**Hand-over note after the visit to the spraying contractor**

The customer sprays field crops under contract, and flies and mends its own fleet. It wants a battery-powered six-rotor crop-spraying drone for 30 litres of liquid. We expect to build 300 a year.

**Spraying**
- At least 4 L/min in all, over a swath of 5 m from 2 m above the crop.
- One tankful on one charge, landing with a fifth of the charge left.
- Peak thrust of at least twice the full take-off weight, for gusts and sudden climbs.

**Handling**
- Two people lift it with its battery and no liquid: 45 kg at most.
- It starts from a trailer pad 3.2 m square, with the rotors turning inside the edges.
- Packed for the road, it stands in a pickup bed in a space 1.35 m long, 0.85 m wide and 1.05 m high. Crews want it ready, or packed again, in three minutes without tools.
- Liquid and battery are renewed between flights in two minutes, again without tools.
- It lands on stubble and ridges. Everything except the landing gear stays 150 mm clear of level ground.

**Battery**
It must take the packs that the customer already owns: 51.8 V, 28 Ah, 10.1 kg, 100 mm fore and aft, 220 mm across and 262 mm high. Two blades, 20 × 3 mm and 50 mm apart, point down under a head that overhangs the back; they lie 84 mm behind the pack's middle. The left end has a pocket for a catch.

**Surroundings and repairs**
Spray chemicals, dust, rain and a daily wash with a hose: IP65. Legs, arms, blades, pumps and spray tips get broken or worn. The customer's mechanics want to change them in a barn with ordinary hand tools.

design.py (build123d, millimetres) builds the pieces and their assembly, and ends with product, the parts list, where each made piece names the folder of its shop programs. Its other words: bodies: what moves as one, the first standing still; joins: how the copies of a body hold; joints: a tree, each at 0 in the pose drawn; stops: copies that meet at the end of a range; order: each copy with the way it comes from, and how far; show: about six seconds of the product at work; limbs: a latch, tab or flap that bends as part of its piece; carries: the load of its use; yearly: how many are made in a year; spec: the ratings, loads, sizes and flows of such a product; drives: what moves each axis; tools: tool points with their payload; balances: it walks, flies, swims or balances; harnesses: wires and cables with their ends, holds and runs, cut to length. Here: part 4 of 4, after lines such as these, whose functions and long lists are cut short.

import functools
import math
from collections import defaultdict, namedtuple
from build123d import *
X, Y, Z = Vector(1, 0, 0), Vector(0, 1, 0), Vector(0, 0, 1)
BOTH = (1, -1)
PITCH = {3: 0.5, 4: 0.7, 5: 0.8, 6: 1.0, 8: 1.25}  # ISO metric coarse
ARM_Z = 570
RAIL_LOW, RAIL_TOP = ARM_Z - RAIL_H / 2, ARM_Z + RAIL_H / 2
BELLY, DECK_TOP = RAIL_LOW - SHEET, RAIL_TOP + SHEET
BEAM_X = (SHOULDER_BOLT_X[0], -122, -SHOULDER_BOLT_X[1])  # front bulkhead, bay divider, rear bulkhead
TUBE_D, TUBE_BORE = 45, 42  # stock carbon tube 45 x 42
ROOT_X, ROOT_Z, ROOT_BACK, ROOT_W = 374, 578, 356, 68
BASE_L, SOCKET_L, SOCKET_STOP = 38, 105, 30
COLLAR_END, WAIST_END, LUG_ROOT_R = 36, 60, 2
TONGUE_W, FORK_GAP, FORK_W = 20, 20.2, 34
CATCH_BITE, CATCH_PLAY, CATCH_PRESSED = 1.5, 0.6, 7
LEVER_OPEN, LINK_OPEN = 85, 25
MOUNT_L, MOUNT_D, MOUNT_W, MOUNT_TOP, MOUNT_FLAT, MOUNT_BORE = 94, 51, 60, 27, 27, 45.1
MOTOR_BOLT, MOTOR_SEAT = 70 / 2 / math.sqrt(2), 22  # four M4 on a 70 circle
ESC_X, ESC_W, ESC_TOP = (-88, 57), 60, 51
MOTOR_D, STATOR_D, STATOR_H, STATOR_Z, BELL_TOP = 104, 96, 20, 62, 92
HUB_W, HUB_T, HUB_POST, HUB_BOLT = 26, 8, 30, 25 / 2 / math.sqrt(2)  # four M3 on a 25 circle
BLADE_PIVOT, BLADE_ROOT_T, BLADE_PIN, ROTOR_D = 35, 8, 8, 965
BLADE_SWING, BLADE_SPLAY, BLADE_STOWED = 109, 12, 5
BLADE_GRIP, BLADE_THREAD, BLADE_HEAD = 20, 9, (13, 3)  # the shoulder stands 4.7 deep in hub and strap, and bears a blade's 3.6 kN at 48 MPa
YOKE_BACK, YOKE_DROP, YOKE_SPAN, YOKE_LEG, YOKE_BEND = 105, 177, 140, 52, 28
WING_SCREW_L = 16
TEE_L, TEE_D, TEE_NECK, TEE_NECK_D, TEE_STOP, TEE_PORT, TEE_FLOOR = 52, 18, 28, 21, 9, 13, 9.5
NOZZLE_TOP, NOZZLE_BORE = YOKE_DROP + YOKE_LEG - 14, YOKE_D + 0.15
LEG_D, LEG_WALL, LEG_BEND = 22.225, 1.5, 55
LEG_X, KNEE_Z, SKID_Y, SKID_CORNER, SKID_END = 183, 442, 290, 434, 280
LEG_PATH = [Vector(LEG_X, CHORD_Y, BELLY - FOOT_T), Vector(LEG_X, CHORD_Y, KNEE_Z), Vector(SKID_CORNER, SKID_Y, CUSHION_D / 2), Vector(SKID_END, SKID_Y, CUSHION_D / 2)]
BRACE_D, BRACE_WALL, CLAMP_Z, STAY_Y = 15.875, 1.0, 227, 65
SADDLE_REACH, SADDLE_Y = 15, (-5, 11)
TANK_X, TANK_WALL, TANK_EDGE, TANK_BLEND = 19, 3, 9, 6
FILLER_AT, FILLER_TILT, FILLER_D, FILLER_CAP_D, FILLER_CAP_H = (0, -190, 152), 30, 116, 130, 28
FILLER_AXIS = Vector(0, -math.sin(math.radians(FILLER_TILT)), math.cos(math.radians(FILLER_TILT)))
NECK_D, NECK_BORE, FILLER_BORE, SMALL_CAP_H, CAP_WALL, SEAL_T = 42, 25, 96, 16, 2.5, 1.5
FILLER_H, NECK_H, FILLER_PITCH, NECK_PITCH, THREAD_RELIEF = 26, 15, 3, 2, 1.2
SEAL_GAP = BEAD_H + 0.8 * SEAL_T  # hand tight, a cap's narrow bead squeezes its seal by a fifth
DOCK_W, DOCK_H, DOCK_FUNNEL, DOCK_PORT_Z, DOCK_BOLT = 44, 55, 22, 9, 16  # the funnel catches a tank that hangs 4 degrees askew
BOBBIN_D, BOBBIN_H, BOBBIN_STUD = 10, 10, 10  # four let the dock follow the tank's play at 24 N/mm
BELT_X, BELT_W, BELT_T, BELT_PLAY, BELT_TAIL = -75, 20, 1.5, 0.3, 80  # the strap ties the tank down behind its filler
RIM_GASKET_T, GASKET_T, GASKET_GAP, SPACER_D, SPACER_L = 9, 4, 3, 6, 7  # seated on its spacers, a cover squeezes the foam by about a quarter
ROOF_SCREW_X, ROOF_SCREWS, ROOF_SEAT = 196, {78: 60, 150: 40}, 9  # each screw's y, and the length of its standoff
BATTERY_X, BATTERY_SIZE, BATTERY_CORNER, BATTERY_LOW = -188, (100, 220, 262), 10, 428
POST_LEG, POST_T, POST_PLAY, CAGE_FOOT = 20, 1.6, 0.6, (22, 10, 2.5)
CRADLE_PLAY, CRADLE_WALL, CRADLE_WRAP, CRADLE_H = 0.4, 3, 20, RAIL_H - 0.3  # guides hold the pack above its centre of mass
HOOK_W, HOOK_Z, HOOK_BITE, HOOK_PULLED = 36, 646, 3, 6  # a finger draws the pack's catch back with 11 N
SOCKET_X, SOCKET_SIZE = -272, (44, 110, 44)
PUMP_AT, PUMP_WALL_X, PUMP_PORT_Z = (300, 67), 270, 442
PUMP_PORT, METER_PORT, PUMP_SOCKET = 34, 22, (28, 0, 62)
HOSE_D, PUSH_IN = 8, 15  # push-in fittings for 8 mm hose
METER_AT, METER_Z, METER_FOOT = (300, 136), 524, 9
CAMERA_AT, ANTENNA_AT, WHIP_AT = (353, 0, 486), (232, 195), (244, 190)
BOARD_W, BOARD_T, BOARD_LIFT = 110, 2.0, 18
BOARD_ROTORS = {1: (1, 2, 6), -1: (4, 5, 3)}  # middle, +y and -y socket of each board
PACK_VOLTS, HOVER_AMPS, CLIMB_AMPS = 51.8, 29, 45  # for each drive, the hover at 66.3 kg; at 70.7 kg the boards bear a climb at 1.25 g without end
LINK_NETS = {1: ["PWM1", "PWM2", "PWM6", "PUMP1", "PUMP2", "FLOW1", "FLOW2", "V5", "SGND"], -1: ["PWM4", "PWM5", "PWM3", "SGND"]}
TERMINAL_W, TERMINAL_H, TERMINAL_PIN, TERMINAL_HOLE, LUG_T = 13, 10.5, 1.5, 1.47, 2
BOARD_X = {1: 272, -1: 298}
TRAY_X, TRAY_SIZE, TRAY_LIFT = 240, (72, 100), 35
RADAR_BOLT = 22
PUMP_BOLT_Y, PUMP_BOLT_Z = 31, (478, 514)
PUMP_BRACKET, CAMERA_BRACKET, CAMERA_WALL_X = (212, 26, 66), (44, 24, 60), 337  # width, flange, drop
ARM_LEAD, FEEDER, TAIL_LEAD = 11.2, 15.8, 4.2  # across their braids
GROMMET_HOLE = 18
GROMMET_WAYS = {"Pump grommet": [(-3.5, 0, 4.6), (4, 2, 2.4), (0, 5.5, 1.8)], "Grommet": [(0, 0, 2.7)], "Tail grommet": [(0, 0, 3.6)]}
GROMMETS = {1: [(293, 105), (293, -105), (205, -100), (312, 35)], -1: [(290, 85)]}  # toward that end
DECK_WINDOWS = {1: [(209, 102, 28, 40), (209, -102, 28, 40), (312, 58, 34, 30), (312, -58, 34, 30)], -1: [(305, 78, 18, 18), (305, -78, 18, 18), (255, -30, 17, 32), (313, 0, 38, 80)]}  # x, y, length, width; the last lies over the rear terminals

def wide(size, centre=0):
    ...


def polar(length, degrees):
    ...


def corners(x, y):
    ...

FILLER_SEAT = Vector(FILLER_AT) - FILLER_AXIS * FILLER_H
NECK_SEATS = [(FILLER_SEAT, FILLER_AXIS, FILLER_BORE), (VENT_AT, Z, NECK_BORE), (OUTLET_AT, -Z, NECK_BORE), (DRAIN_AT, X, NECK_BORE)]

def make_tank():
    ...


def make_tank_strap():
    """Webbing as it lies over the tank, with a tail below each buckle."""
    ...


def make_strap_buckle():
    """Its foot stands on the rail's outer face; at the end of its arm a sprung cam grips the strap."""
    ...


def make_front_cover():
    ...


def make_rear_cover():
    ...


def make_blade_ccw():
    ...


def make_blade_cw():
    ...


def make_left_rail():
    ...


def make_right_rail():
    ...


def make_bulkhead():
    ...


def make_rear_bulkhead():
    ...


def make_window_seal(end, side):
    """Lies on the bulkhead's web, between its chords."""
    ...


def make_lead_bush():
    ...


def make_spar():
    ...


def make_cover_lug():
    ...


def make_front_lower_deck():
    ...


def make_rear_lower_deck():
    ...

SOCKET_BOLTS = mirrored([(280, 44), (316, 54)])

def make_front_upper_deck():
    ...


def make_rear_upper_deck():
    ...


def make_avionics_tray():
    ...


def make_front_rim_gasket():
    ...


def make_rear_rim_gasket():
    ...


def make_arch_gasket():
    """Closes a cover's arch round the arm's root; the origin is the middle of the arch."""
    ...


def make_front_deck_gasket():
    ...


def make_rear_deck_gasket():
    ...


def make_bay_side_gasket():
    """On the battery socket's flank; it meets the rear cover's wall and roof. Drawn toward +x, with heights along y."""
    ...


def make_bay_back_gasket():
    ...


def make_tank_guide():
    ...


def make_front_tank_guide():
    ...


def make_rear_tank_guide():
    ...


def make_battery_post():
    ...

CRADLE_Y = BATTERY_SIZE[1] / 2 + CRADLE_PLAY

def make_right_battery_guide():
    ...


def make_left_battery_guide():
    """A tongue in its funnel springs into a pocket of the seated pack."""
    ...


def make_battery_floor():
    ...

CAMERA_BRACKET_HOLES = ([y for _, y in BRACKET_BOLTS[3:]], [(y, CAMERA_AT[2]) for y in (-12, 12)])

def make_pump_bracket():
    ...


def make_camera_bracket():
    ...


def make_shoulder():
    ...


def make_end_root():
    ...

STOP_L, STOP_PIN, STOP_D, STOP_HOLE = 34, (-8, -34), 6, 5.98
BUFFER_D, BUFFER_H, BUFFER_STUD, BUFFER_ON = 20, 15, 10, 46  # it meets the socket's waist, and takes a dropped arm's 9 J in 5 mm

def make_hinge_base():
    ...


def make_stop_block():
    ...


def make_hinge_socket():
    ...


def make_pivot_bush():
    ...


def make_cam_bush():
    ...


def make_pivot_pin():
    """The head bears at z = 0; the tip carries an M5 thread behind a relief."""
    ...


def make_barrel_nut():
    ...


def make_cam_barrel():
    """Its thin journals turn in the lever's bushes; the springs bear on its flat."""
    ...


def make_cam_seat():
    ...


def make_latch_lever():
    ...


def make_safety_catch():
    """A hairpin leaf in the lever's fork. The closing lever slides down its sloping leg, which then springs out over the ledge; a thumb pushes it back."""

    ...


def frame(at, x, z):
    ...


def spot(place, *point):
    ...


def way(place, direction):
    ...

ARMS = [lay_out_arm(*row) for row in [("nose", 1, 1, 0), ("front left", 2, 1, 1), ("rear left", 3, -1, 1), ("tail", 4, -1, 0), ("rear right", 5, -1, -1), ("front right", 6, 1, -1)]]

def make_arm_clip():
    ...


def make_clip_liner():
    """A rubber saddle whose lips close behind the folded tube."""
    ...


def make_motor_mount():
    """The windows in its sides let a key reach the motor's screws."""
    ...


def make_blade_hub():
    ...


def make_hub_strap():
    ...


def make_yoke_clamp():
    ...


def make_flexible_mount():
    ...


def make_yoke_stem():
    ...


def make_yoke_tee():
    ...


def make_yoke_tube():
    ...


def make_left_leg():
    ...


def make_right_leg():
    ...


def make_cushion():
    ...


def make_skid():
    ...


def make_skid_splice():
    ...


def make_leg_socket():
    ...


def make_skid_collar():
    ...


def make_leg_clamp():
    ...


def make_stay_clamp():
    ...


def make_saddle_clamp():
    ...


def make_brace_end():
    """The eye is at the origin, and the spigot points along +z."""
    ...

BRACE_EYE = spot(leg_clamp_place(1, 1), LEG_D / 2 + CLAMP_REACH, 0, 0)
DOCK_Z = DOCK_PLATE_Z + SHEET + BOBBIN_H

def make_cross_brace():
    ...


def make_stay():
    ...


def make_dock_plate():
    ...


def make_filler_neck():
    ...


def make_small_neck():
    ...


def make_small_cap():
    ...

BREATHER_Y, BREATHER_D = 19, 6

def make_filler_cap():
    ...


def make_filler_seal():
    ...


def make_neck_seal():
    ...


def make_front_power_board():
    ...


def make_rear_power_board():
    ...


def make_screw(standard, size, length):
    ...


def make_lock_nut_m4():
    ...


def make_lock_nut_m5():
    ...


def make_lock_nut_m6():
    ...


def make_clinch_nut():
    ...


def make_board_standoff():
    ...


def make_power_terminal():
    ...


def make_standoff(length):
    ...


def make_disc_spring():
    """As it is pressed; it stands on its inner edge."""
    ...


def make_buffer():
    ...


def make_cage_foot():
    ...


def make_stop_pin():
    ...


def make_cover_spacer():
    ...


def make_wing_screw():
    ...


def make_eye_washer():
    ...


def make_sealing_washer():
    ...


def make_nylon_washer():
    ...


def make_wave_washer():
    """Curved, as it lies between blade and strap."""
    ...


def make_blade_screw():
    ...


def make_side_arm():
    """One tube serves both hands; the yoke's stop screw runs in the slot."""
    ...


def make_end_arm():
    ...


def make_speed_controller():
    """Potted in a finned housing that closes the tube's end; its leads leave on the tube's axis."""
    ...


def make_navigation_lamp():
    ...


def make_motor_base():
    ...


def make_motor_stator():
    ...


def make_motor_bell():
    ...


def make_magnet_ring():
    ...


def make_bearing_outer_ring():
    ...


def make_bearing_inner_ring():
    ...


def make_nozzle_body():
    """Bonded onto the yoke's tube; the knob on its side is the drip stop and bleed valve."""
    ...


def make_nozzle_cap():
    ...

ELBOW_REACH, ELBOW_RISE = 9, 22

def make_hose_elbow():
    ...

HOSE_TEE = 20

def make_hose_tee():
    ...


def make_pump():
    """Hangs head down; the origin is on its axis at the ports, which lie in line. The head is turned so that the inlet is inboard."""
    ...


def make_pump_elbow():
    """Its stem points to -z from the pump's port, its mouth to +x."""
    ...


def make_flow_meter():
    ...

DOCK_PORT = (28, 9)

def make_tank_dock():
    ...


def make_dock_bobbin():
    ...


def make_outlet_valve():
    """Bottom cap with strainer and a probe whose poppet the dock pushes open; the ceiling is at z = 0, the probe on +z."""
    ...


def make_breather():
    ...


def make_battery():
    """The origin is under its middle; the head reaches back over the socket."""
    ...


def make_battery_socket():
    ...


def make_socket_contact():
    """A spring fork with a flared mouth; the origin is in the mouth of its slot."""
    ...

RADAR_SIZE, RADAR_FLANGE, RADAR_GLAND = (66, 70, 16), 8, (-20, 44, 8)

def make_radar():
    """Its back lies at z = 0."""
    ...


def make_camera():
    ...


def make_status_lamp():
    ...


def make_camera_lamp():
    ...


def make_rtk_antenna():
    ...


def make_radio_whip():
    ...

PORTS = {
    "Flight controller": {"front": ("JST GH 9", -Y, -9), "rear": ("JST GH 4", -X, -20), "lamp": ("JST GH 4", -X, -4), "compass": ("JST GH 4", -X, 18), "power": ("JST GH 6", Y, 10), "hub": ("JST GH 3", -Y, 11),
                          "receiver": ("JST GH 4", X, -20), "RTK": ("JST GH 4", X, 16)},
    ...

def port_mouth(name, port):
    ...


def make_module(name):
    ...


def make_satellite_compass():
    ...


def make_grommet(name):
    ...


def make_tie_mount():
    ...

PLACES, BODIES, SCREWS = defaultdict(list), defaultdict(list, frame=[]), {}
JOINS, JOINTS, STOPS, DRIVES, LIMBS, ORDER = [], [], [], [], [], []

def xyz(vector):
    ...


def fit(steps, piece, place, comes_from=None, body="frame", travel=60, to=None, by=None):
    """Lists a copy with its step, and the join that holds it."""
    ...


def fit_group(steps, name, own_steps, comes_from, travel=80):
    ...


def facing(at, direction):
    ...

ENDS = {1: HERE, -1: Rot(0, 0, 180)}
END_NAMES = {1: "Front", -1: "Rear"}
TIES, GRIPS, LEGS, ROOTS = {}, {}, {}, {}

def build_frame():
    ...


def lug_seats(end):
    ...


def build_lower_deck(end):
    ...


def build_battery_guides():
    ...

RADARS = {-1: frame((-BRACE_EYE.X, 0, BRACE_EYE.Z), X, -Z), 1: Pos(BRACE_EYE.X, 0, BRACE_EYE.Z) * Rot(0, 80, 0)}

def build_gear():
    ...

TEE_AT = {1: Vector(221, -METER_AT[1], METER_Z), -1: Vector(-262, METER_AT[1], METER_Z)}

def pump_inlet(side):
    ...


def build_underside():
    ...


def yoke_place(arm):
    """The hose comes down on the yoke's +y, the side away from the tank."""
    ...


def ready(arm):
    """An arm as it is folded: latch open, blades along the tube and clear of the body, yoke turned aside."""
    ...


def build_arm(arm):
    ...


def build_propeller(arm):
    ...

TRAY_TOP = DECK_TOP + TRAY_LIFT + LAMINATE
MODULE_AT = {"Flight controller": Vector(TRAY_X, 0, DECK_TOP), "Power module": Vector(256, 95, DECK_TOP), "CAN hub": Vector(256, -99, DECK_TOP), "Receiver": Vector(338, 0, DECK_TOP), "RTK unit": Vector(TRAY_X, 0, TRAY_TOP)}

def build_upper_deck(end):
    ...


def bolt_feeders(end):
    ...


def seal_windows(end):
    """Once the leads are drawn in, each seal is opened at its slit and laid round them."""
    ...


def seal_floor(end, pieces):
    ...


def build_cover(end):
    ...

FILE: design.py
def build_tank():
    place, steps = Pos(TANK_X, 0, RAIL_TOP), []
    tank = fit(steps, "Tank", place, body="tank")
    for (seat, axis, _), cap in zip(NECK_SEATS[1:], ("Small cap", "Outlet valve", "Small cap")):
        base = place * facing(seat, axis)
        fit(steps, "Small neck", base, axis, "tank", to=tank, by="weld")
        fit(steps, "Neck seal", base * Pos(0, 0, NECK_H), axis, "tank")
        fit(steps, cap, base * Pos(0, 0, NECK_H + SEAL_GAP), axis, "tank")
    fit(steps, "Filler neck", place * facing(FILLER_SEAT, FILLER_AXIS), FILLER_AXIS, "tank", to=tank, by="weld")
    mouth, own = place * frame(FILLER_AT, X, FILLER_AXIS), []
    lid = fit(own, "Filler cap", mouth * Pos(0, 0, SEAL_GAP), body="filler cap")
    fit(own, "Breather", mouth * Pos(0, BREATHER_Y, SEAL_GAP), -FILLER_AXIS, "filler cap", to=lid, by="snap")
    fit(own, "Filler seal", mouth, -FILLER_AXIS, "filler cap", to=lid, by="snap")
    fit_group(steps, "filler", own, FILLER_AXIS)
    fit_group(ORDER, "tank", steps, Z, 420)
    belt = fit(ORDER, "Tank strap", Pos(BELT_X, 0, RAIL_TOP), Z, "tank strap", 420)
    pack = fit(ORDER, "Battery", Pos(BATTERY_X, 0, BATTERY_LOW), Z, "battery", 320)
    hooked = {"comes_out": True, "after": {"battery catch": HOOK_PULLED}, "holds_by": "hand"}
    gripped = {"comes_out": True, "holds_by": [belt, "Strap buckle-1"]}
    strapped = {"comes_out": True, "after": {"tank strap": 450}, "holds_by": [belt, tank]}
    for name, x, lift, held in (("tank strap", BELT_X, 450, gripped), ("tank", TANK_X, 400, strapped), ("battery", BATTERY_X, 300, hooked)):
        JOINTS.append({"name": name, "type": "slide", "on": "frame", "moves": name, "at": [x, 0, ARM_Z], "axis": [0, 0, 1], "range": [0, lift], **held})
    STOPS.append({"joint": "battery", "at": 0, "between": [pack, "Battery floor-1"]})
    LIMBS.append({"name": "battery catch", "of": "Left battery guide-1", "box": [[-HOOK_W / 2 - 1, 0, CRADLE_H + 0.5], [HOOK_W / 2 + 1, 200, 200]], "at": [BATTERY_X, CRADLE_Y + CRADLE_WALL / 2, RAIL_TOP], "axis": xyz(-X), "range": [0, HOOK_PULLED]})
    JOINTS.append({"name": "filler cap", "type": "screw", "on": "tank", "moves": "filler cap", "at": xyz(mouth.position), "axis": xyz(FILLER_AXIS), "pitch": FILLER_PITCH, "range": [0, 2880], "comes_out": True})


def build():
    build_frame()
    for end in BOTH:
        build_lower_deck(end)
    build_gear()
    build_underside()
    for arm in ARMS:
        build_arm(arm)
    seal_windows(-1)
    build_battery_guides()
    build_upper_deck(-1)
    for end in BOTH:
        bolt_feeders(end)
    seal_windows(1)
    build_upper_deck(1)
    seal_floor(-1, ["Tail grommet"])
    seal_floor(1, 2 * ["Pump grommet"] + 2 * ["Grommet"])
    build_cover(-1)
    build_cover(1)
    build_tank()
    for arm in ARMS:
        build_propeller(arm)


def copies(piece, shape):
    return [Solid(shape.solid().wrapped.Moved(place.wrapped)) for place in PLACES[piece]]


build()

# ---------------------------------------------------------------- wiring and hoses
#
# Supply rails, all:
#   VBAT   51.8 V, 192 A in a loaded hover: battery, blade socket, a 16 mm2 pair to each power board, and from there an
#          AWG10 pair through each hinge to a speed controller, which feeds its motor within the drive unit.
#          The battery's own switch and protection cut this rail, and with it every drive.
#   VPUMP  51.8 V, 3 A each, fused at 5 A on the front board: the two pumps, each with its own driver.
#   VAUX   51.8 V, 0.6 A, fused at 2 A on the front board: the power module.
#   V12    12 V, 1.2 A from the power module: the CAN hub with both radars, and the receiver with the camera.
#   V5     5 V, 1.4 A from the power module: the flight controller, and through it RTK unit, compass, lamp and flow meters.
# The flight controller's PWM and PUMP outputs and its FLOW inputs pass through the power boards.

HARNESSES = []
COLOURS = {"VBAT": "red", "GND": "black", "V5": "red", "V12": "orange", "SGND": "black", "CANH": "yellow", "CANL": "green"}
CAN = ["SGND", "CANH", "CANL"]
HOSE_PITCH = 135
BODY_OPEN, MODULES_IN = f"Pivot pin-{len(ARMS)}", "Satellite compass-1"  # the last steps before the upper decks, and before the covers
# The free lengths of each harness, run by run
LENGTHS = {
    "nose arm": [630, 33, 50, 130],
    "front left arm": [965, 95, 28, 100],
    "rear left arm": [965, 84, 31, 28, 100],
    "tail arm": [630, 33, 34, 105],
    "rear right arm": [965, 84, 31, 28, 100],
    "front right arm": [965, 95, 28, 100],
    "rear plus": [95],
    "rear minus": [95],
    "front feeder": [178, 149, 148, 89, 50, 58, 56],
    "pump 1": [95, 120],
    "flow meter 1": [24, 110],
    "pump 2": [95, 120],
    "flow meter 2": [24, 110],
    "tail signals": [94, 125, 136, 80, 150, 90, 20, 33, 140, 28, 80, 149, 148, 90, 100, 64, 88, 48],
    "module supply": [130],
    "front outputs": [150],
    "controller supply": [40],
    "hub supply": [180, 55],
    "receiver supply": [95],
    "hub bus": [40],
    "receiver bus": [60],
    "RTK bus": [65],
    "compass": [75],
    "camera": [65, 145],
    "left antenna": [40, 115],
    "left whip": [65, 52, 130],
    "right antenna": [40, 115],
    "right whip": [65, 52, 130],
    "front radar": [96, 115, 136, 80, 90, 100],
    "left suction": [104, 296],
    "left delivery": [84],
    "left main": [222, 106, 110, 106],
    "right suction": [104, 296],
    "right delivery": [84],
    "right main": [37],
    "front left hose": [120, 149, 175, 146, 136, 136, 136, 180],
    "rear left hose": [305, 136, 136, 136, 195],
    "rear right hose": [120, 149, 310, 136, 136, 136, 195],
    "front right hose": [165, 146, 136, 136, 136, 180],
}


def harness(name, after, ends, runs, holds=None, **leads):
    """A run is its cover, then its ends, holds and leading points in turn."""
    lengths, rows = iter(LENGTHS.get(name, [])), []
    for cover, *route in runs:
        via = [entry for item in route[:-1] for entry in ([item, next(lengths, 0)] if isinstance(item, str) else [xyz(item)])]
        rows.append({"via": [*via, route[-1]], **({"cover": cover} if cover else {})})
    HARNESSES.append({"name": name, "after": after, "ends": ends, "holds": holds or {}, "runs": rows, **leads})


def end_on(copy, by, at, out, row=None, **more):
    return {"on": copy, "by": by, "at": xyz(at), "out": xyz(out), **({"row": xyz(row)} if row else {}), **more}


def board_end(end, number, **more):
    return {"board": f"{END_NAMES[end]} power board-1", "ref": f"J{number}", **more}


def module_end(name, port):
    kind, out, _ = PORTS[name][port]
    return end_on(f"{name}-1", kind, MODULE_AT[name] + port_mouth(name, port), out, Z.cross(out), after=MODULES_IN, keyed="label")


def tie(copy, at, along):
    return {"tie": copy, "at": xyz(at), "along": xyz(along)}


def taped(copy, at, along):
    return {"tape": {"by": "tape", "on": copy, "at": xyz(at), "along": xyz(along)}}


def on_mount(key, bundle):
    copy, at, along, outward = TIES[key]
    return tie(copy, at + outward * (5.2 + bundle / 2), along)


def breakout(at, along):
    return {"at": xyz(at), "along": xyz(along)}


def signals(nets, a, b, amps=0.3):
    """Thin-walled wires, which suit a JST GH contact, from pin to pin."""
    return [[net, f"{a}.{pin}", f"{b}.{pin}", f"AWG26 PTFE {COLOURS.get(net, 'white')}", amps if net in ("V5", "V12", "SGND") else 0.01] for pin, net in enumerate(nets, 1)]


def wire_arm(arm):
    """Supply and throttle run in one braid through tube and hinge. The bush in the arm's root takes the pull of folding, and the slack lies in the tube."""
    k, turn = BOARD_ROTORS[arm.end].index(arm.number), ENDS[arm.end]
    side = arm.end * arm.side
    fork, along = ((BOARD_X[arm.end] - 16, side * 103, 572), (-0.4, side, 0)) if side else ((ROOT_BACK + 12, 0, 572), (1, 0, 0.2))
    ends = {"drive": end_on(f"Speed controller-{arm.number}", "lead", spot(arm.drive, MOUNT_L / 2, 0, 0), way(arm.drive, -X)), "power": board_end(arm.end, 3 + k), "throttle": board_end(arm.end, 6 + k)}
    holds = {"bush": GRIPS[arm.name]} | ({"seal": GRIPS["window", -1, arm.side][0]} if side and arm.end < 0 else {})
    way_in = [*(spot(arm.hinge, x, 0, 0) for x in (SOCKET_L, 0)), *holds]
    wires = [[net, f"drive.{pin}", f"power.{pin}", f"AWG10 silicone {COLOURS[net]}", HOVER_AMPS] for pin, net in enumerate(("GND", "VBAT"), 1)]
    wires += [[net, f"drive.{pin + 2}", f"throttle.{pin}", f"AWG24 silicone {COLOURS.get(net, 'white')}", 0.01] for pin, net in enumerate((f"PWM{arm.number}", "SGND"), 1)]
    harness(f"{arm.name} arm", f"Pivot pin-{arm.number}", ends, [("braid", "drive", *way_in, "fork"), (None, "fork", "power"), ("twisted", "fork", spot(turn, BOARD_X[arm.end] + (-9 if side else 20), side * 45, 584), "throttle")],
            holds | {"fork": breakout(spot(turn, fork), way(turn, Vector(along).normalized()))}, wires=wires)


def lug_end(end, number, out):
    return end_on(f"Power terminal-{number + 1 - end}", "ring M6", lug_seats(end)[number - 1], out, Z)


def wire_feeders():
    """The socket brings its leads with the rear deck; the rear pair is bolted through the deck's hatch."""
    rails, amps = {"plus": "VBAT", "minus": "GND"}, 3 * HOVER_AMPS
    for number, (pole, net) in enumerate(rails.items(), 1):
        x, y, *_ = DECK_WINDOWS[-1][number - 1]
        ends = {"socket": end_on("Battery socket-1", "lead", (-x, -y, DECK_TOP), -Z), pole: lug_end(-1, number, polar(1, math.copysign(150, -y)))}
        harness(f"rear {pole}", "@Rear deck", ends, [(None, "socket", (-x - 22, -0.78 * y, ARM_Z - 4), pole)], wires=[[net, "socket.1", f"{pole}.1", f"16 mm2 silicone {COLOURS[net]}", amps]])
    x, y, *_ = DECK_WINDOWS[-1][2]
    ends = {"socket": end_on("Battery socket-1", "lead", (-x, -y, DECK_TOP), -Z, Y, pitch=9)} | {pole: lug_end(1, number, Y) for number, pole in enumerate(rails, 1)}
    route = ["socket", (-250, 70, 562), (-249, 114, 556), "floor", (BEAM_X[1], 137, 566), "aft", "fore", "seal", "fork"]
    holds = {"floor": on_mount(("floor", 1), FEEDER), "aft": on_mount(("rail", 1, False), FEEDER), "fore": on_mount(("rail", 1, True), FEEDER), "seal": GRIPS["window", 1, 1][0],
             "fork": breakout((218, 110, ARM_Z), polar(1, -65))}
    harness("front feeder", "@Rear deck", ends, [("braid", *route), *((None, "fork", pole) for pole in rails)], holds,
            wires=[[net, f"socket.{pin}", f"{pole}.1", f"16 mm2 silicone {COLOURS[net]}", amps + 7] for pin, (pole, net) in enumerate(rails.items(), 1)])


def through(opening, *heights):
    return [(*opening[:2], z) for z in heights]


def radar_end(end):
    return end_on(f"Radar-{list(RADARS).index(end) + 1}", "lead", spot(RADARS[end], RADAR_GLAND[0], -end * RADAR_GLAND[1], SADDLE_Y[1] + RADAR_GLAND[2]), -Y)


def leg_ties(end):
    """A radar's lead follows its cross brace and climbs the right leg."""
    knee, corner = (Vector(end * p.X, -p.Y, p.Z) for p in LEG_PATH[1:3])
    up, strut = (knee - corner).normalized(), LEGS[end, -1]
    beside = (Y - up * up.dot(Y)).normalized() * (LEG_D / 2 + 2)
    return {"brace": tie(f"Cross brace-{BOTH.index(end) + 1}", Vector(end * BRACE_EYE.X, -130, BRACE_EYE.Z) + (Z if end > 0 else -X) * (BRACE_D / 2 + 2), Y), "shin": tie(strut, knee - up * 180 + beside, up),
            "knee": tie(strut, knee - up * 45 + beside, up), "hip": tie(strut, knee + (0, LEG_D / 2 + 2, 36), Z)}


def wire_tail():
    """Throttles, lamp and terrain radar, along the right rail."""
    grommet, window = GRIPS["floor", -1, 0][0], DECK_WINDOWS[1][1]
    ends = {"board": board_end(-1, 9), "radar": radar_end(-1), "lamp": end_on("Status lamp-1", "lead", (-CAMERA_WALL_X, -27, CAMERA_AT[2]), X),
            "outputs": module_end("Flight controller", "rear"), "light": module_end("Flight controller", "lamp"), "hub": module_end("CAN hub", "terrain")}
    holds = leg_ties(-1) | {"under": breakout(Vector(grommet["at"]) - Z * 19, Z), "grommet": grommet, "inside": breakout((-286, -104, 560), polar(1, -60)), "rear seal": GRIPS["window", -1, -1][1],
                            "floor": on_mount(("floor", -1), TAIL_LEAD), "aft": on_mount(("rail", -1, False), TAIL_LEAD), "fore": on_mount(("rail", -1, True), TAIL_LEAD),
                            "front seal": GRIPS["window", 1, -1][0], "deck": breakout((205, -74, DECK_TOP + 12), Y)}
    runs = [("sleeve", "radar", "brace", (-BRACE_EYE.X - 9, -160, BRACE_EYE.Z + 14), "shin", "knee", "hip", (-255, -135, 500), "under"), ("sleeve", "lamp", "under"), ("braid", "under", "grommet", "inside"),
            ("sleeve", "board", (-277, -40, 590), (-288, -78, 586), "inside"), ("braid", "inside", "rear seal", "floor", (BEAM_X[1], -140, 560), "aft", "fore", "front seal", *through(window, RAIL_TOP), "deck"),
            ("sleeve", "deck", (199, -44, 612), "outputs"), ("sleeve", "deck", (192, -24, 612), "light"), ("sleeve", "deck", (216, -62, 614), "hub")]
    harness("tail signals", BODY_OPEN, ends, runs, holds, wires=signals(LINK_NETS[-1], "outputs", "board") + signals(["V5", *CAN], "light", "lamp") + signals(["V12", *CAN], "hub", "radar"))


def wire_spray():
    """A pump is unplugged and changed from outside."""
    for k, side in enumerate(BOTH, 1):
        (x, _), (pump_way, meter_way, _) = GROMMETS[1][k - 1], GRIPS["floor", 1, k - 1]
        socket = Vector(PUMP_AT[0], side * PUMP_AT[1], PUMP_PORT_Z) + PUMP_SOCKET
        ends = {"pump": end_on(f"Pump-{3 - k}", "M8 3", socket, X, exit=xyz(side * Y)), "board": board_end(1, 10 + k, keyed="label")}
        wires = [[net, f"pump.{pin}", f"board.{pin}", f"AWG20 silicone {colour}", amps] for pin, (net, colour, amps) in enumerate([(f"VPUMP{k}", "red", 3), ("GND", "black", 3), (f"PUMP{k}", "white", 0.01)], 1)]
        harness(f"pump {k}", BODY_OPEN, ends, [("sleeve", "pump", "grommet", (x - 6, side * 70, 580), "board")], {"grommet": pump_way}, wires=wires)
        ends = {"meter": end_on(f"Flow meter-{3 - k}", "lead", (METER_AT[0], side * (METER_AT[1] - 18), METER_Z - 4), -side * Y), "board": board_end(1, 12 + k)}
        harness(f"flow meter {k}", BODY_OPEN, ends, [("sleeve", "meter", "grommet", (x + 6, side * 75, 578), "board")], {"grommet": meter_way}, wires=signals(["V5", "SGND", f"FLOW{k}"], "meter", "board", 0.02))


def link(name, a, b, *points, holds=None, nets=None, amps=0.3, **leads):
    """One lead of the avionics bay, plugged when all its modules are in."""
    harness(name, BODY_OPEN if "board" in a else MODULES_IN, {"a": a, "b": b}, [(None if "cables" in leads else "sleeve", "a", *points, "b")], holds, **(leads or {"wires": signals(nets, "a", "b", amps)}))


def wire_avionics():
    controller, power, hub, receiver, rtk = (functools.partial(module_end, name) for name in MODULE_AT)
    left, right, *nose = DECK_WINDOWS[1]
    link("module supply", board_end(1, 10), power("in"), (228, 50, 590), *through(left, RAIL_TOP), wires=[["VAUX", "a.1", "b.2", "AWG20 silicone red", 0.6], ["GND", "a.2", "b.1", "AWG20 silicone black", 0.6]])
    link("front outputs", board_end(1, 9), controller("front"), (216, -60, 586), (217, -90, RAIL_TOP), (224, -68, 616), nets=LINK_NETS[1], amps=0.05)
    link("controller supply", power("controller"), controller("power"), nets=["V5", "V5", "SGND", *CAN], amps=0.7)
    link("hub supply", power("hub"), hub("power"), (298, 60, 626), (298, -5, 626), "tape", holds=taped("Front upper deck-1", (290, -55, DECK_TOP + 1.6), Y), nets=["V12", "SGND"], amps=0.4)
    link("receiver supply", power("receiver"), receiver("power"), (292, 60, 611), nets=["V12", "SGND"], amps=0.8)
    link("hub bus", controller("hub"), hub("controller"), nets=CAN)
    link("receiver bus", controller("receiver"), receiver("controller"), nets=["SBUS", "TX", "RX", "SGND"])
    link("RTK bus", controller("RTK"), rtk("controller"), (286, 16, 632), nets=["V5", *CAN], amps=0.4)
    link("compass", end_on("Satellite compass-1", "lead", (TRAY_X - 24, 0, TRAY_TOP + 21), -X), controller("compass"), (196, 10, 638), nets=["V5", *CAN], amps=0.1)
    link("camera", end_on("Camera-1", "lead", (CAMERA_WALL_X, 32, CAMERA_AT[2]), -X), receiver("camera"), "grommet", (308, 52, RAIL_TOP), (300, 24, 620),
         holds={"grommet": GRIPS["floor", 1, 3][0]}, nets=["V12", "SGND", "VIDEO+", "VIDEO-"], amps=0.5)
    coax = [{"kind": "RG178 coax", "d": 1.8, "from": "a", "to": "b"}]
    for k, (side, hand) in enumerate(zip(BOTH, ("left", "right"))):
        link(f"{hand} antenna", end_on(f"RTK antenna-{2 - k}", "lead", (ANTENNA_AT[0], side * (ANTENNA_AT[1] - 11), DECK_TOP + 6), -side * Y), rtk(hand), "tape",
             holds=taped("Front upper deck-1", (ANTENNA_AT[0], side * 145, DECK_TOP + 1.1), Y), cables=coax)
        link(f"{hand} whip", end_on(f"Radio whip-{2 - k}", "lead", (WHIP_AT[0], side * (WHIP_AT[1] - 6), BELLY - 4), -side * Y), receiver(hand), "tape", "grommet", (320, side * 66, RAIL_TOP),
             holds=taped("Front lower deck-1", (262, side * 126, BELLY - 1.1), polar(1, -side * 50)) | {"grommet": GRIPS["floor", 1, k][2]}, cables=coax)
    holds = leg_ties(1) | {"grommet": GRIPS["floor", 1, 2][0]}
    link("front radar", radar_end(1), hub("front"), *holds, (210, -112, RAIL_TOP), holds=holds, nets=["V12", *CAN])


def hose(name, a, b, *points, holds=None):
    ends = {key: end_on(copy, "fitting", at, out) for key, (copy, at, out) in zip("ab", (a, b))}
    harness(name, "@Front hood", ends, [(None, "a", *points, "b")], holds, cables=[{"kind": "black PU hose", "d": HOSE_D, "from": "a", "to": "b"}])


def lay_hoses():
    """The left pump feeds the rear yokes, the right pump the front ones."""
    for k, (side, hand) in enumerate(zip(BOTH, ("left", "right"))):
        pump, meter = Vector(PUMP_AT[0], side * PUMP_AT[1], PUMP_PORT_Z), Vector(METER_AT[0], side * METER_AT[1], METER_Z)
        hose(f"{hand} suction", ("Tank dock-1", (TANK_X + DOCK_PORT[0], side * DOCK_PORT[1], DOCK_Z + DOCK_PORT_Z), X), (f"Pump elbow-{k + 1}", spot(pump_inlet(side), ELBOW_RISE, 0, ELBOW_REACH), -X), "stay",
             holds={"stay": tie(f"Stay-{k + 1}", (135, side * (STAY_Y - (BRACE_D + HOSE_D) / 2 - 0.2), BRACE_EYE.Z), X)})
        hose(f"{hand} delivery", (f"Pump-{2 - k}", pump + Y * (side * PUMP_PORT), side * Y), (f"Flow meter-{2 - k}", meter - Z * METER_PORT, -Z))
        way_aft = [(TEE_AT[1].X, 139, METER_Z - 10), (LEG_X - 20, 142, METER_Z - 4), "fore", "middle", "aft"] * (side > 0)
        holds = {name: on_mount(("long hose", name), HOSE_D) for name in way_aft[2:]}
        hose(f"{hand} main", (f"Flow meter-{2 - k}", meter - X * METER_PORT, -X), (f"Hose tee-{2 - k}", TEE_AT[-side] + X * HOSE_TEE, X), *way_aft, holds=holds)
    for k, arm in enumerate((arm for arm in ARMS if arm.side), 1):
        tee, out = TEE_AT[arm.end], way(arm.hinge, X)
        below = min((Y.rotate(Axis.X, roll) for roll in (25, -25)), key=lambda side: way(arm.hinge, side).Z)  # in the mouth of the arm's clip
        stations = [SOCKET_L + 75 + HOSE_PITCH * n for n in range(4)]
        holds = {"middle": on_mount(("hose middle", arm.end), HOSE_D), "deck": on_mount(("hose", arm.end), HOSE_D)} if tee.Y * arm.side < 0 else {}
        route = [*holds, spot(arm.hinge, 10, -10, 0) - Z * 48, spot(arm.hinge, X * (SOCKET_L - 15) + below * 36) - Z * 12]
        if arm.end > 0:  # close to the pivot, clear of the rear arm's folded blades
            holds["waist"] = tie(f"Hinge socket-{arm.number}", spot(arm.hinge, WAIST_END - 14, -9, math.copysign(29.5, below.Z)), out)
            route = [*list(holds)[:-1], spot(arm.hinge, 0, -12, math.copysign(37, below.Z)), "waist", spot(arm.hinge, SOCKET_L - 5, 14, math.copysign(30, below.Z))]
        holds |= {f"tie {n}": tie(f"Side arm-{k}", spot(arm.hinge, X * x + below * ((TUBE_D + HOSE_D) / 2 + 0.2)), out) for n, x in enumerate(stations, 1)}
        hose(f"{arm.name} hose", (f"Hose tee-{1 if arm.end > 0 else 2}", tee + Y * (arm.side * HOSE_TEE), arm.side * Y), (f"Hose elbow-{k}", spot(yoke_place(arm), 0, TEE_PORT + ELBOW_REACH, ELBOW_RISE), Z), *route, *list(holds)[-4:], holds=holds)


def wire():
    for arm in ARMS:
        wire_arm(arm)
    wire_feeders()
    wire_spray()
    wire_tail()
    wire_avionics()
    lay_hoses()


wire()


# ---------------------------------------------------------------- list of pieces

ALLOY, SHEET_ALLOY, BLACK = "aluminium 6061-T6", "aluminium 5052-H32", "#26272a anodised aluminium"
DARK, RED, WHITE = "#26272a plastic", "#ee1c25 plastic", "#dcdcdc plastic"
MADE = {
    (ALLOY, BLACK): ["Left rail", "Right rail", "Bulkhead", "Rear bulkhead", "Spar", "Shoulder", "End root", "Hinge base", "Hinge socket", "Motor mount", "Blade hub", "Hub strap", "Yoke clamp", "Yoke stem", "Yoke tube", "Battery post",
                     "Left leg", "Right leg", "Skid", "Skid splice", "Skid collar", "Leg socket", "Leg clamp", "Stay clamp", "Saddle clamp", "Brace end", "Cross brace", "Stay"],
    (SHEET_ALLOY, BLACK): ["Front lower deck", "Rear lower deck", "Front upper deck", "Rear upper deck", "Battery floor", "Pump bracket", "Camera bracket", "Dock plate"],
    ("aluminium 7075-T6", BLACK): ["Latch lever", "Stop block"],
    ("alloy steel 42CrMo4", "nickel"): ["Pivot pin", "Barrel nut", "Cam barrel"],
    ("phosphor bronze", "bronze"): ["Pivot bush", "Cam bush", "Cam seat"],
    ("stainless spring steel 301", "stainless steel"): ["Safety catch"],
    ("phenolic laminate", DARK): ["Avionics tray"],
    ("ASA", RED): ["Front cover", "Rear cover", "Cover lug"],
    ("HDPE", WHITE): ["Tank", "Filler neck", "Small neck"],
    ("PP", WHITE): ["Small cap"],
    ("PP", DARK): ["Filler cap"],
    ("PA6", DARK): ["Arm clip"],
    ("PA6-GF30", DARK): ["Yoke tee"],
    ("acetal (POM)", DARK): ["Tank guide", "Front tank guide", "Rear tank guide", "Left battery guide", "Right battery guide"],
    ("rubber EPDM", "black rubber"): ["Flexible mount", "Clip liner"],
    ("rubber CR", "black rubber"): ["Lead bush", "Front left seal", "Front right seal", "Rear left seal", "Rear right seal"],
    ("rubber FKM", "black rubber"): ["Filler seal", "Neck seal"],
    ("foam", "black rubber"): ["Cushion", "Front rim gasket", "Rear rim gasket", "Front deck gasket", "Rear deck gasket", "Arch gasket", "Bay side gasket", "Bay back gasket"],
    ("FR4", "green plastic"): ["Front power board", "Rear power board"],
}


def thread(male, d, start, along, length, pitch=None):
    return {"male": male, "d": d, "pitch": pitch or PITCH[d], "from": xyz(start), "to": xyz(Vector(start) + along * length)}


def bought(name, grams, finish=DARK, material=None, threads=None):
    return {"bought": name, "grams": grams, "finish": finish, **({"material": material} if material else {}), **({"threads": threads} if threads else {})}


MOTOR = "outer-rotor brushless motor 9620, 100 rpm/V, 52 V 1850 W continuous, IPX6"
CONTROLLER = "potted speed controller 60.9 V 120 A with navigation lamp"
NOZZLE = "flat fan nozzle 110-015 with screen, drip stop and bleed valve, socket for 12.7 tube"  # eight give 4.7 L/min at 3 bar
CAMERA = "720p camera 12 V 6 W with two LED lamps"
BLADE_SOCKET = "anti-spark blade socket 60 V 300 A with floating contacts and leads"
CARBON_TUBE = f"roll-wrapped carbon fibre tube {TUBE_D} x {TUBE_BORE}, ground to h9"
BRACKET_THREADS = [thread(False, 4, (CAMERA_WALL_X - CAMERA_AT[0], y, 0), X, 8) for y, _ in CAMERA_BRACKET_HOLES[1]]
PIECES = {name: {"folder": name.lower().replace(" ", "_"), "material": material, "finish": finish} for (material, finish), names in MADE.items() for name in names}
PIECES["Filler neck"]["threads"] = [thread(True, FILLER_D, (0, 0, 0), Z, FILLER_H, FILLER_PITCH)]
PIECES["Small neck"]["threads"] = [thread(True, NECK_D, (0, 0, 0), Z, NECK_H, NECK_PITCH)]
PIECES["Filler cap"]["threads"] = [thread(False, FILLER_D, (0, 0, CAP_WALL - FILLER_CAP_H), Z, FILLER_CAP_H - CAP_WALL - 1.5 * FILLER_PITCH, FILLER_PITCH)]
PIECES["Small cap"]["threads"] = [thread(False, NECK_D, (0, 0, CAP_WALL - SMALL_CAP_H), Z, SMALL_CAP_H - CAP_WALL - 1.5 * NECK_PITCH, NECK_PITCH)]
PIECES |= {name: {"bought": f"{standard} {'' if standard == 'TAPPING' else 'M'}{size}x{length}", "finish": "stainless steel"} for name, (standard, size, length) in SCREWS.items()}
PIECES |= {
    "Lock nut M4": {"bought": "ISO10511 M4", "finish": "stainless steel"},
    "Lock nut M5": {"bought": "ISO7040 M5", "finish": "stainless steel"},
    "Lock nut M6": {"bought": "ISO7040 M6", "finish": "stainless steel"},
    "Clinch nut": {"bought": "CLINCH M4"},
    "Board standoff": {"bought": f"STANDOFF M3x{BOARD_LIFT + 2}"},
    "Stop pin": bought(f"hardened dowel ISO 8734 {STOP_D} x {FORK_W - 2}", 7, "stainless steel", "stainless steel 420"),
    "Buffer": bought(f"polyurethane stop buffer {BUFFER_D} x {BUFFER_H}, 90 Shore A, stud M6 x {BUFFER_STUD}", 11, "black rubber", "TPU", [thread(True, 6, (0, 0, 0), -Z, BUFFER_STUD)]),
    "Disc spring": bought("conical spring washer DIN 6796 M5, stainless", 0.7, "stainless steel", "stainless spring steel 301"),
    "Cage foot": bought(f"screw-on nylon foot {CAGE_FOOT[0]} x {CAGE_FOOT[1]} for M4", 3, material="PA6"),
    "Sealing washer": bought(f"rubber washer 3 x 7 x {SEAL_T}", 0.1, "black rubber", "rubber EPDM"),
    "Cover spacer": bought(f"round spacer {SPACER_D} x 3.2 x {SPACER_L}", 0.2, material="PA6"),
    "Wing screw": bought(f"wing screw DIN 316 M4 x {WING_SCREW_L}, black stainless, with locking patch", 4, "blackened steel", "stainless steel 304", [thread(True, 4, (0, 0, 0), -Z, WING_SCREW_L)]),
    "Eye washer": {"bought": "DIN137 M4"},
    "Nylon washer": {"bought": "NYLON M8"},
    "Wave washer": bought("stainless curved spring washer 8.4 x 16 x 0.5, 1.6 high when free", 0.6, "stainless steel", "stainless spring steel 301") | {"flexible": True},
    **{f"Standoff {length}": bought(f"hexagon spacer M3 x {length}, tapped through", round(length / 18, 1), BLACK, ALLOY, [thread(False, 3, (0, 0, 0), Z, length)]) for length in (TRAY_LIFT, *ROOF_SCREWS.values())},
    "Blade screw": bought(f"low-head shoulder screw {BLADE_PIN} x {BLADE_GRIP}, M6, class 12.9, zinc flake", 9, "zinc steel", "alloy steel 42CrMo4", [thread(True, 6, (0, 0, -BLADE_GRIP), -Z, BLADE_THREAD)]),
    "Side arm": bought(f"{CARBON_TUBE}, cut to 784, drilled and slotted to drawing", 249, "#38393c plastic", "carbon fibre"),
    "End arm": bought(f"{CARBON_TUBE}, cut to 473, drilled to drawing", 150, "#38393c plastic", "carbon fibre"),
    "Blade CCW": bought("folding propeller blade 38 inch, anticlockwise, carbon-filled nylon", 105, "#4a4d52 plastic"),
    "Blade CW": bought("folding propeller blade 38 inch, clockwise, carbon-filled nylon", 105, "#4a4d52 plastic"),
    "Motor base": bought(MOTOR, 130, BLACK, ALLOY, [thread(False, 4, (x, y, ESC_TOP), Z, 7.5) for x, y in corners(MOTOR_BOLT, MOTOR_BOLT)]),
    "Motor stator": bought(MOTOR, 520, "copper"),
    "Motor bell": bought(MOTOR, 220, BLACK, ALLOY, [thread(False, 3, (x, y, BELL_TOP), -Z, 7) for x, y in corners(HUB_BOLT, HUB_BOLT)]),
    "Magnet ring": bought(MOTOR, 85, "steel"),
    "Bearing outer ring": bought(MOTOR, 7, "steel"),
    "Bearing inner ring": bought(MOTOR, 4, "steel"),
    "Speed controller": bought(CONTROLLER, 250, BLACK, ALLOY),
    "Navigation lamp": bought(CONTROLLER, 15, "#45474b plastic"),
    "Nozzle body": bought(NOZZLE, 18, threads=[thread(True, 13, (0, 0, -42), -Z, 8, 1.5)]),
    "Nozzle cap": bought(NOZZLE, 6, "#c8741e plastic", threads=[thread(False, 13, (0, 0, -42), -Z, 8, 1.5)]),
    "Hose elbow": bought("push-in elbow M6 for 8 mm hose", 8, threads=[thread(True, 6, (0, 0, 0), -Y, 5)]),
    "Pump elbow": bought("push-in stem elbow for 8 mm hose", 7),
    "Hose tee": bought("push-in tee for 8 mm hose, with foot", 10),
    "Pump": bought("brushless diaphragm pump 5 L/min 52 V 3 A with driver and M8 socket", 300, threads=[thread(False, 4, (PUMP_WALL_X - PUMP_AT[0], y, z - PUMP_PORT_Z), X, 7) for y in wide(2 * PUMP_BOLT_Y) for z in PUMP_BOLT_Z]),
    "Flow meter": bought("turbine flow meter 5 V for 8 mm hose", 35, threads=[thread(False, 4, (METER_FOOT, 0, BELLY - METER_Z), -Z, 7.5)]),
    "Tank dock": bought("dry-break socket with guide funnel and two 8 mm push-in ports", 60, threads=[thread(False, 4, (x, y, 0), Z, BOBBIN_STUD + 1) for x, y in corners(DOCK_BOLT, DOCK_BOLT)]),
    "Dock bobbin": bought(f"rubber bobbin mount {BOBBIN_D} x {BOBBIN_H}, two stainless studs M4", 4, "black rubber", threads=[thread(True, 4, Z * (up * BOBBIN_H / 2), up * Z, BOBBIN_STUD) for up in BOTH]),
    "Outlet valve": bought("tank bottom cap with strainer and dry-break probe", 35, threads=[thread(False, NECK_D, (0, 0, 0), -Z, 13, NECK_PITCH)]),
    "Breather": bought("one-way breather valve 6 mm", 1, "black rubber", "rubber FKM"),
    "Battery": bought("smart lithium polymer battery 14S 51.8 V 28 Ah in a hard case, with protection, thermistor and switch", 10100, "#c4c5c7 plastic"),
    "Battery socket": bought(BLADE_SOCKET, 140, threads=[thread(False, 4, (-x - SOCKET_X, y, 0), Z, 8) for x, y in SOCKET_BOLTS]),
    "Socket contact": bought(BLADE_SOCKET, 10, "copper", "copper") | {"flexible": True},
    "Power terminal": bought("press-fit power terminal M6, 25 pins, 250 A", 14, "nickel", "brass C360", [thread(False, 6, (0, 0, TERMINAL_H), -Z, TERMINAL_H - 1.5)]),
    "Radar": bought("24 GHz radar module 12 V 2 W, CAN", 75, threads=[thread(False, 4, (SADDLE_REACH, y, 0), Z, 8) for y in wide(2 * RADAR_BOLT)]),
    "Camera": bought(CAMERA, 70, threads=BRACKET_THREADS),
    "Camera lamp": bought(CAMERA, 2, "white plastic"),
    "RTK antenna": bought("helical GNSS antenna with lead", 22, threads=[thread(False, 4, (0, 0, 0), Z, 8)]),
    "Radio whip": bought("2.4 GHz whip antenna with lead", 9, threads=[thread(False, 4, (0, 0, 0), -Z, 8)]),
    "Flight controller": bought("agricultural flight controller 5 V 3 W with inertial unit", 85, "#55585e paint"),
    "Power module": bought("power module 60 V to 5 V and 12 V, 30 W", 40),
    "CAN hub": bought("CAN hub 12 V", 25),
    "Receiver": bought("radio and video link receiver 12 V 3 W", 35, "#55585e paint"),
    "RTK unit": bought("dual-antenna RTK receiver 5 V 2 W", 60, "aluminium"),
    "Satellite compass": bought("satellite module with compass 5 V", 35),
    "Status lamp": bought("three-colour LED status lamp 5 V 1 W", 25, "#45474b plastic", threads=BRACKET_THREADS),
    **{name: bought(f"split sealing grommet {GROMMET_HOLE}, for leads of {' and '.join(str(d) for *_, d in ways)}", 2, "black rubber", "rubber EPDM") for name, ways in GROMMET_WAYS.items()},
    "Tie mount": bought("self-adhesive cable tie mount 19 x 19", 1, material="PA6"),
    "Tank strap": bought(f"polyester webbing {BELT_W} x {BELT_T}, cut to 780", 22),
    "Strap buckle": bought(f"cam buckle for {BELT_W} mm webbing on an aluminium bracket, to drawing", 48, BLACK, ALLOY),
}


def spin(turns):
    return {f"rotor {arm.number}": 360 * turns * arm.hand for arm in ARMS}


def folding():
    """The moves that fold the aircraft for the road, in their order."""
    catches, links = ({f"{arm.name} {part}": value for arm in ARMS} for part, value in (("catch", CATCH_PRESSED), ("link", LINK_OPEN)))
    loose = {joint: value for arm in ARMS for joint, value in ready(arm).items() if joint not in links}
    stowed = {f"blade {arm.number}{letter}": angle - BLADE_STOWED * arm.side for arm in ARMS if arm.side and arm.end < 0 for letter, angle in zip("ab", (90, -90))}
    return [catches, loose, links | dict.fromkeys(catches, 0), *({f"{arm.name} arm": arm.fold for arm in ARMS if arm.end == end} for end in (-1, 1)), stowed | {f"{arm.name} swivel": 0 for arm in ARMS if arm.side and arm.end > 0}]


def unfolding():
    pose, moves = defaultdict(int), []
    for move in folding():
        moves.insert(0, {joint: pose[joint] for joint in move})
        pose |= move
    return moves


if __name__ == "__main__":
    assembly = Compound(children=[
        *copies("Left rail", make_left_rail()),  # Left rail
        *copies("Right rail", make_right_rail()),  # Right rail
        *copies("Bulkhead", make_bulkhead()),  # Bulkhead
        *copies("Rear bulkhead", make_rear_bulkhead()),  # Rear bulkhead
        *copies("Spar", make_spar()),  # Spar
        *copies("Shoulder", make_shoulder()),  # Shoulder
        *copies("End root", make_end_root()),  # End root
        *copies("Hinge base", make_hinge_base()),  # Hinge base
        *copies("Hinge socket", make_hinge_socket()),  # Hinge socket
        *copies("Motor mount", make_motor_mount()),  # Motor mount
        *copies("Blade hub", make_blade_hub()),  # Blade hub
        *copies("Hub strap", make_hub_strap()),  # Hub strap
        *copies("Yoke clamp", make_yoke_clamp()),  # Yoke clamp
        *copies("Yoke stem", make_yoke_stem()),  # Yoke stem
        *copies("Yoke tube", make_yoke_tube()),  # Yoke tube
        *copies("Battery post", make_battery_post()),  # Battery post
        *copies("Left leg", make_left_leg()),  # Left leg
        *copies("Right leg", make_right_leg()),  # Right leg
        *copies("Skid", make_skid()),  # Skid
        *copies("Skid splice", make_skid_splice()),  # Skid splice
        *copies("Skid collar", make_skid_collar()),  # Skid collar
        *copies("Leg socket", make_leg_socket()),  # Leg socket
        *copies("Leg clamp", make_leg_clamp()),  # Leg clamp
        *copies("Stay clamp", make_stay_clamp()),  # Stay clamp
        *copies("Saddle clamp", make_saddle_clamp()),  # Saddle clamp
        *copies("Brace end", make_brace_end()),  # Brace end
        *copies("Cross brace", make_cross_brace()),  # Cross brace
        *copies("Stay", make_stay()),  # Stay
        *copies("Front lower deck", make_front_lower_deck()),  # Front lower deck
        *copies("Rear lower deck", make_rear_lower_deck()),  # Rear lower deck
        *copies("Battery floor", make_battery_floor()),  # Battery floor
        *copies("Pump bracket", make_pump_bracket()),  # Pump bracket
        *copies("Camera bracket", make_camera_bracket()),  # Camera bracket
        *copies("Dock plate", make_dock_plate()),  # Dock plate
        *copies("Latch lever", make_latch_lever()),  # Latch lever
        *copies("Stop block", make_stop_block()),  # Stop block
        *copies("Pivot pin", make_pivot_pin()),  # Pivot pin
        *copies("Barrel nut", make_barrel_nut()),  # Barrel nut
        *copies("Cam barrel", make_cam_barrel()),  # Cam barrel
        *copies("Pivot bush", make_pivot_bush()),  # Pivot bush
        *copies("Cam bush", make_cam_bush()),  # Cam bush
        *copies("Cam seat", make_cam_seat()),  # Cam seat
        *copies("Safety catch", make_safety_catch()),  # Safety catch
        *copies("Front upper deck", make_front_upper_deck()),  # Front upper deck
        *copies("Rear upper deck", make_rear_upper_deck()),  # Rear upper deck
        *copies("Avionics tray", make_avionics_tray()),  # Avionics tray
        *copies("Front cover", make_front_cover()),  # Front cover
        *copies("Rear cover", make_rear_cover()),  # Rear cover
        *copies("Cover lug", make_cover_lug()),  # Cover lug
        *copies("Tank", make_tank()),  # Tank
        *copies("Filler neck", make_filler_neck()),  # Filler neck
        *copies("Small neck", make_small_neck()),  # Small neck
        *copies("Small cap", make_small_cap()),  # Small cap
        *copies("Filler cap", make_filler_cap()),  # Filler cap
        *copies("Arm clip", make_arm_clip()),  # Arm clip
        *copies("Yoke tee", make_yoke_tee()),  # Yoke tee
        *copies("Tank guide", make_tank_guide()),  # Tank guide
        *copies("Front tank guide", make_front_tank_guide()),  # Front tank guide
        *copies("Rear tank guide", make_rear_tank_guide()),  # Rear tank guide
        *copies("Flexible mount", make_flexible_mount()),  # Flexible mount
        *copies("Clip liner", make_clip_liner()),  # Clip liner
        *copies("Filler seal", make_filler_seal()),  # Filler seal
        *copies("Neck seal", make_neck_seal()),  # Neck seal
        *copies("Cushion", make_cushion()),  # Cushion
        *copies("Front rim gasket", make_front_rim_gasket()),  # Front rim gasket
        *copies("Rear rim gasket", make_rear_rim_gasket()),  # Rear rim gasket
        *copies("Front deck gasket", make_front_deck_gasket()),  # Front deck gasket
        *copies("Rear deck gasket", make_rear_deck_gasket()),  # Rear deck gasket
        *copies("Arch gasket", make_arch_gasket()),  # Arch gasket
        *copies("Bay side gasket", make_bay_side_gasket()),  # Bay side gasket
        *copies("Bay back gasket", make_bay_back_gasket()),  # Bay back gasket
        *copies("Lead bush", make_lead_bush()),  # Lead bush
        *copies("Front left seal", make_window_seal(1, 1)),  # Front left seal
        *copies("Front right seal", make_window_seal(1, -1)),  # Front right seal
        *copies("Rear left seal", make_window_seal(-1, 1)),  # Rear left seal
        *copies("Rear right seal", make_window_seal(-1, -1)),  # Rear right seal
        *copies("Left battery guide", make_left_battery_guide()),  # Left battery guide
        *copies("Right battery guide", make_right_battery_guide()),  # Right battery guide
        *copies("Front power board", make_front_power_board()),  # Front power board
        *copies("Rear power board", make_rear_power_board()),  # Rear power board
        *copies("Cap screw M5x25", make_screw("ISO4762", 5, 25)),  # Cap screw M5x25
        *copies("Cap screw M5x30", make_screw("ISO4762", 5, 30)),  # Cap screw M5x30
        *copies("Tapping screw 4.2x25", make_screw("TAPPING", 4.2, 25)),  # Tapping screw 4.2x25
        *copies("Cap screw M4x20", make_screw("ISO4762", 4, 20)),  # Cap screw M4x20
        *copies("Cap screw M3x16", make_screw("ISO4762", 3, 16)),  # Cap screw M3x16
        *copies("Button screw M4x8", make_screw("ISO7380", 4, 8)),  # Button screw M4x8
        *copies("Button screw M3x8", make_screw("ISO7380", 3, 8)),  # Button screw M3x8
        *copies("Button screw M3x4", make_screw("ISO7380", 3, 4)),  # Button screw M3x4
        *copies("Button screw M3x10", make_screw("ISO7380", 3, 10)),  # Button screw M3x10
        *copies("Cap screw M4x16", make_screw("ISO4762", 4, 16)),  # Cap screw M4x16
        *copies("Cap screw M5x16", make_screw("ISO4762", 5, 16)),  # Cap screw M5x16
        *copies("Cap screw M5x35", make_screw("ISO4762", 5, 35)),  # Cap screw M5x35
        *copies("Button screw M4x10", make_screw("ISO7380", 4, 10)),  # Button screw M4x10
        *copies("Button screw M4x6", make_screw("ISO7380", 4, 6)),  # Button screw M4x6
        *copies("Cap screw M4x35", make_screw("ISO4762", 4, 35)),  # Cap screw M4x35
        *copies("Cap screw M4x12", make_screw("ISO4762", 4, 12)),  # Cap screw M4x12
        *copies("Cap screw M5x50", make_screw("ISO4762", 5, 50)),  # Cap screw M5x50
        *copies("Button screw M4x30", make_screw("ISO7380", 4, 30)),  # Button screw M4x30
        *copies("Button screw M6x10", make_screw("ISO7380", 6, 10)),  # Button screw M6x10
        *copies("Tapping screw 2.9x16", make_screw("TAPPING", 2.9, 16)),  # Tapping screw 2.9x16
        *copies("Cap screw M3x30", make_screw("ISO4762", 3, 30)),  # Cap screw M3x30
        *copies("Lock nut M4", make_lock_nut_m4()),  # Lock nut M4

        *copies("Lock nut M5", make_lock_nut_m5()),  # Lock nut M5
        *copies("Lock nut M6", make_lock_nut_m6()),  # Lock nut M6
        *copies("Clinch nut", make_clinch_nut()),  # Clinch nut
        *copies("Board standoff", make_board_standoff()),  # Board standoff
        *copies("Stop pin", make_stop_pin()),  # Stop pin
        *copies("Buffer", make_buffer()),  # Buffer
        *copies("Disc spring", make_disc_spring()),  # Disc spring
        *copies("Cage foot", make_cage_foot()),  # Cage foot
        *copies("Sealing washer", make_sealing_washer()),  # Sealing washer
        *copies("Cover spacer", make_cover_spacer()),  # Cover spacer
        *copies("Wing screw", make_wing_screw()),  # Wing screw
        *copies("Eye washer", make_eye_washer()),  # Eye washer
        *copies("Nylon washer", make_nylon_washer()),  # Nylon washer
        *copies("Wave washer", make_wave_washer()),  # Wave washer
        *copies("Standoff 35", make_standoff(35)),  # Standoff 35
        *copies("Standoff 40", make_standoff(40)),  # Standoff 40
        *copies("Standoff 60", make_standoff(60)),  # Standoff 60
        *copies("Blade screw", make_blade_screw()),  # Blade screw
        *copies("Side arm", make_side_arm()),  # Side arm
        *copies("End arm", make_end_arm()),  # End arm
        *copies("Blade CCW", make_blade_ccw()),  # Blade CCW
        *copies("Blade CW", make_blade_cw()),  # Blade CW
        *copies("Motor base", make_motor_base()),  # Motor base
        *copies("Motor stator", make_motor_stator()),  # Motor stator
        *copies("Motor bell", make_motor_bell()),  # Motor bell
        *copies("Magnet ring", make_magnet_ring()),  # Magnet ring
        *copies("Bearing outer ring", make_bearing_outer_ring()),  # Bearing outer ring
        *copies("Bearing inner ring", make_bearing_inner_ring()),  # Bearing inner ring
        *copies("Speed controller", make_speed_controller()),  # Speed controller
        *copies("Navigation lamp", make_navigation_lamp()),  # Navigation lamp
        *copies("Nozzle body", make_nozzle_body()),  # Nozzle body
        *copies("Nozzle cap", make_nozzle_cap()),  # Nozzle cap
        *copies("Hose elbow", make_hose_elbow()),  # Hose elbow
        *copies("Pump elbow", make_pump_elbow()),  # Pump elbow
        *copies("Hose tee", make_hose_tee()),  # Hose tee
        *copies("Pump", make_pump()),  # Pump
        *copies("Flow meter", make_flow_meter()),  # Flow meter
        *copies("Tank dock", make_tank_dock()),  # Tank dock
        *copies("Dock bobbin", make_dock_bobbin()),  # Dock bobbin
        *copies("Outlet valve", make_outlet_valve()),  # Outlet valve
        *copies("Breather", make_breather()),  # Breather
        *copies("Battery", make_battery()),  # Battery
        *copies("Battery socket", make_battery_socket()),  # Battery socket
        *copies("Socket contact", make_socket_contact()),  # Socket contact
        *copies("Power terminal", make_power_terminal()),  # Power terminal
        *copies("Radar", make_radar()),  # Radar
        *copies("Camera", make_camera()),  # Camera
        *copies("Camera lamp", make_camera_lamp()),  # Camera lamp
        *copies("RTK antenna", make_rtk_antenna()),  # RTK antenna
        *copies("Radio whip", make_radio_whip()),  # Radio whip
        *copies("Flight controller", make_module("Flight controller")),  # Flight controller
        *copies("Power module", make_module("Power module")),  # Power module
        *copies("CAN hub", make_module("CAN hub")),  # CAN hub
        *copies("Receiver", make_module("Receiver")),  # Receiver
        *copies("RTK unit", make_module("RTK unit")),  # RTK unit
        *copies("Satellite compass", make_satellite_compass()),  # Satellite compass
        *copies("Status lamp", make_status_lamp()),  # Status lamp
        *copies("Grommet", make_grommet("Grommet")),  # Grommet
        *copies("Pump grommet", make_grommet("Pump grommet")),  # Pump grommet
        *copies("Tail grommet", make_grommet("Tail grommet")),  # Tail grommet
        *copies("Tie mount", make_tie_mount()),  # Tie mount
        *copies("Tank strap", make_tank_strap()),  # Tank strap
        *copies("Strap buckle", make_strap_buckle()),  # Strap buckle
    ])

product = {
    "name": "Six-rotor crop spraying drone, 30 litres",
    "yearly": 300,
    "pieces": PIECES,
    "bodies": dict(BODIES),
    "joins": JOINS,
    "joints": JOINTS,
    "stops": STOPS,
    "limbs": LIMBS,
    "drives": DRIVES,
    "tools": [{"on": "Tank-1", "at": [TANK_X + 15, 0, 540], "payload_kg": 30}],
    "balances": True,
    "harnesses": HARNESSES,
    "order": ORDER,
    "carries": [{"on": ["Tank-1"], "newtons": 300}],
    "spec": {
        "grams": 30600 + 10100,  # aircraft with wires and hoses, and battery
        "volts": PACK_VOLTS,
        "ip": 65,  # units outside are potted; covers lie on gaskets, and every lead enters through slit rubber
        "flows": [
            {"of": "water", "in": [TANK_X, 0, RAIL_TOP], "out": [TANK_X + DOCK_PORT[0] - 2, DOCK_PORT[1], DOCK_Z + DOCK_PORT_Z], "bore": 3},
            {"of": "water", "bar": 3, "in": xyz(spot(yoke_place(ARMS[1]), 0, TEE_PORT + ELBOW_REACH, ELBOW_RISE - 2)), "out": xyz(spot(yoke_place(ARMS[1]), YOKE_SPAN, 0, YOKE_DROP - NOZZLE_TOP - 60)), "bore": 3},
        ],
        "loads": [{"on": f"Motor mount-{arm.number}", "newtons": 294, "way": xyz(way(arm.drive, Z)), "at": xyz(spot(arm.drive, 0, 0, MOUNT_TOP))} for arm in ARMS[:2]],  # peak thrust
    },
    "show": [
        {"move": spin(6), "seconds": 2.4, "steady": True},
        *({"move": move, "seconds": 0.5} for move in folding()),
        *({"move": move, "seconds": 0.3} for move in unfolding()),
    ],
}
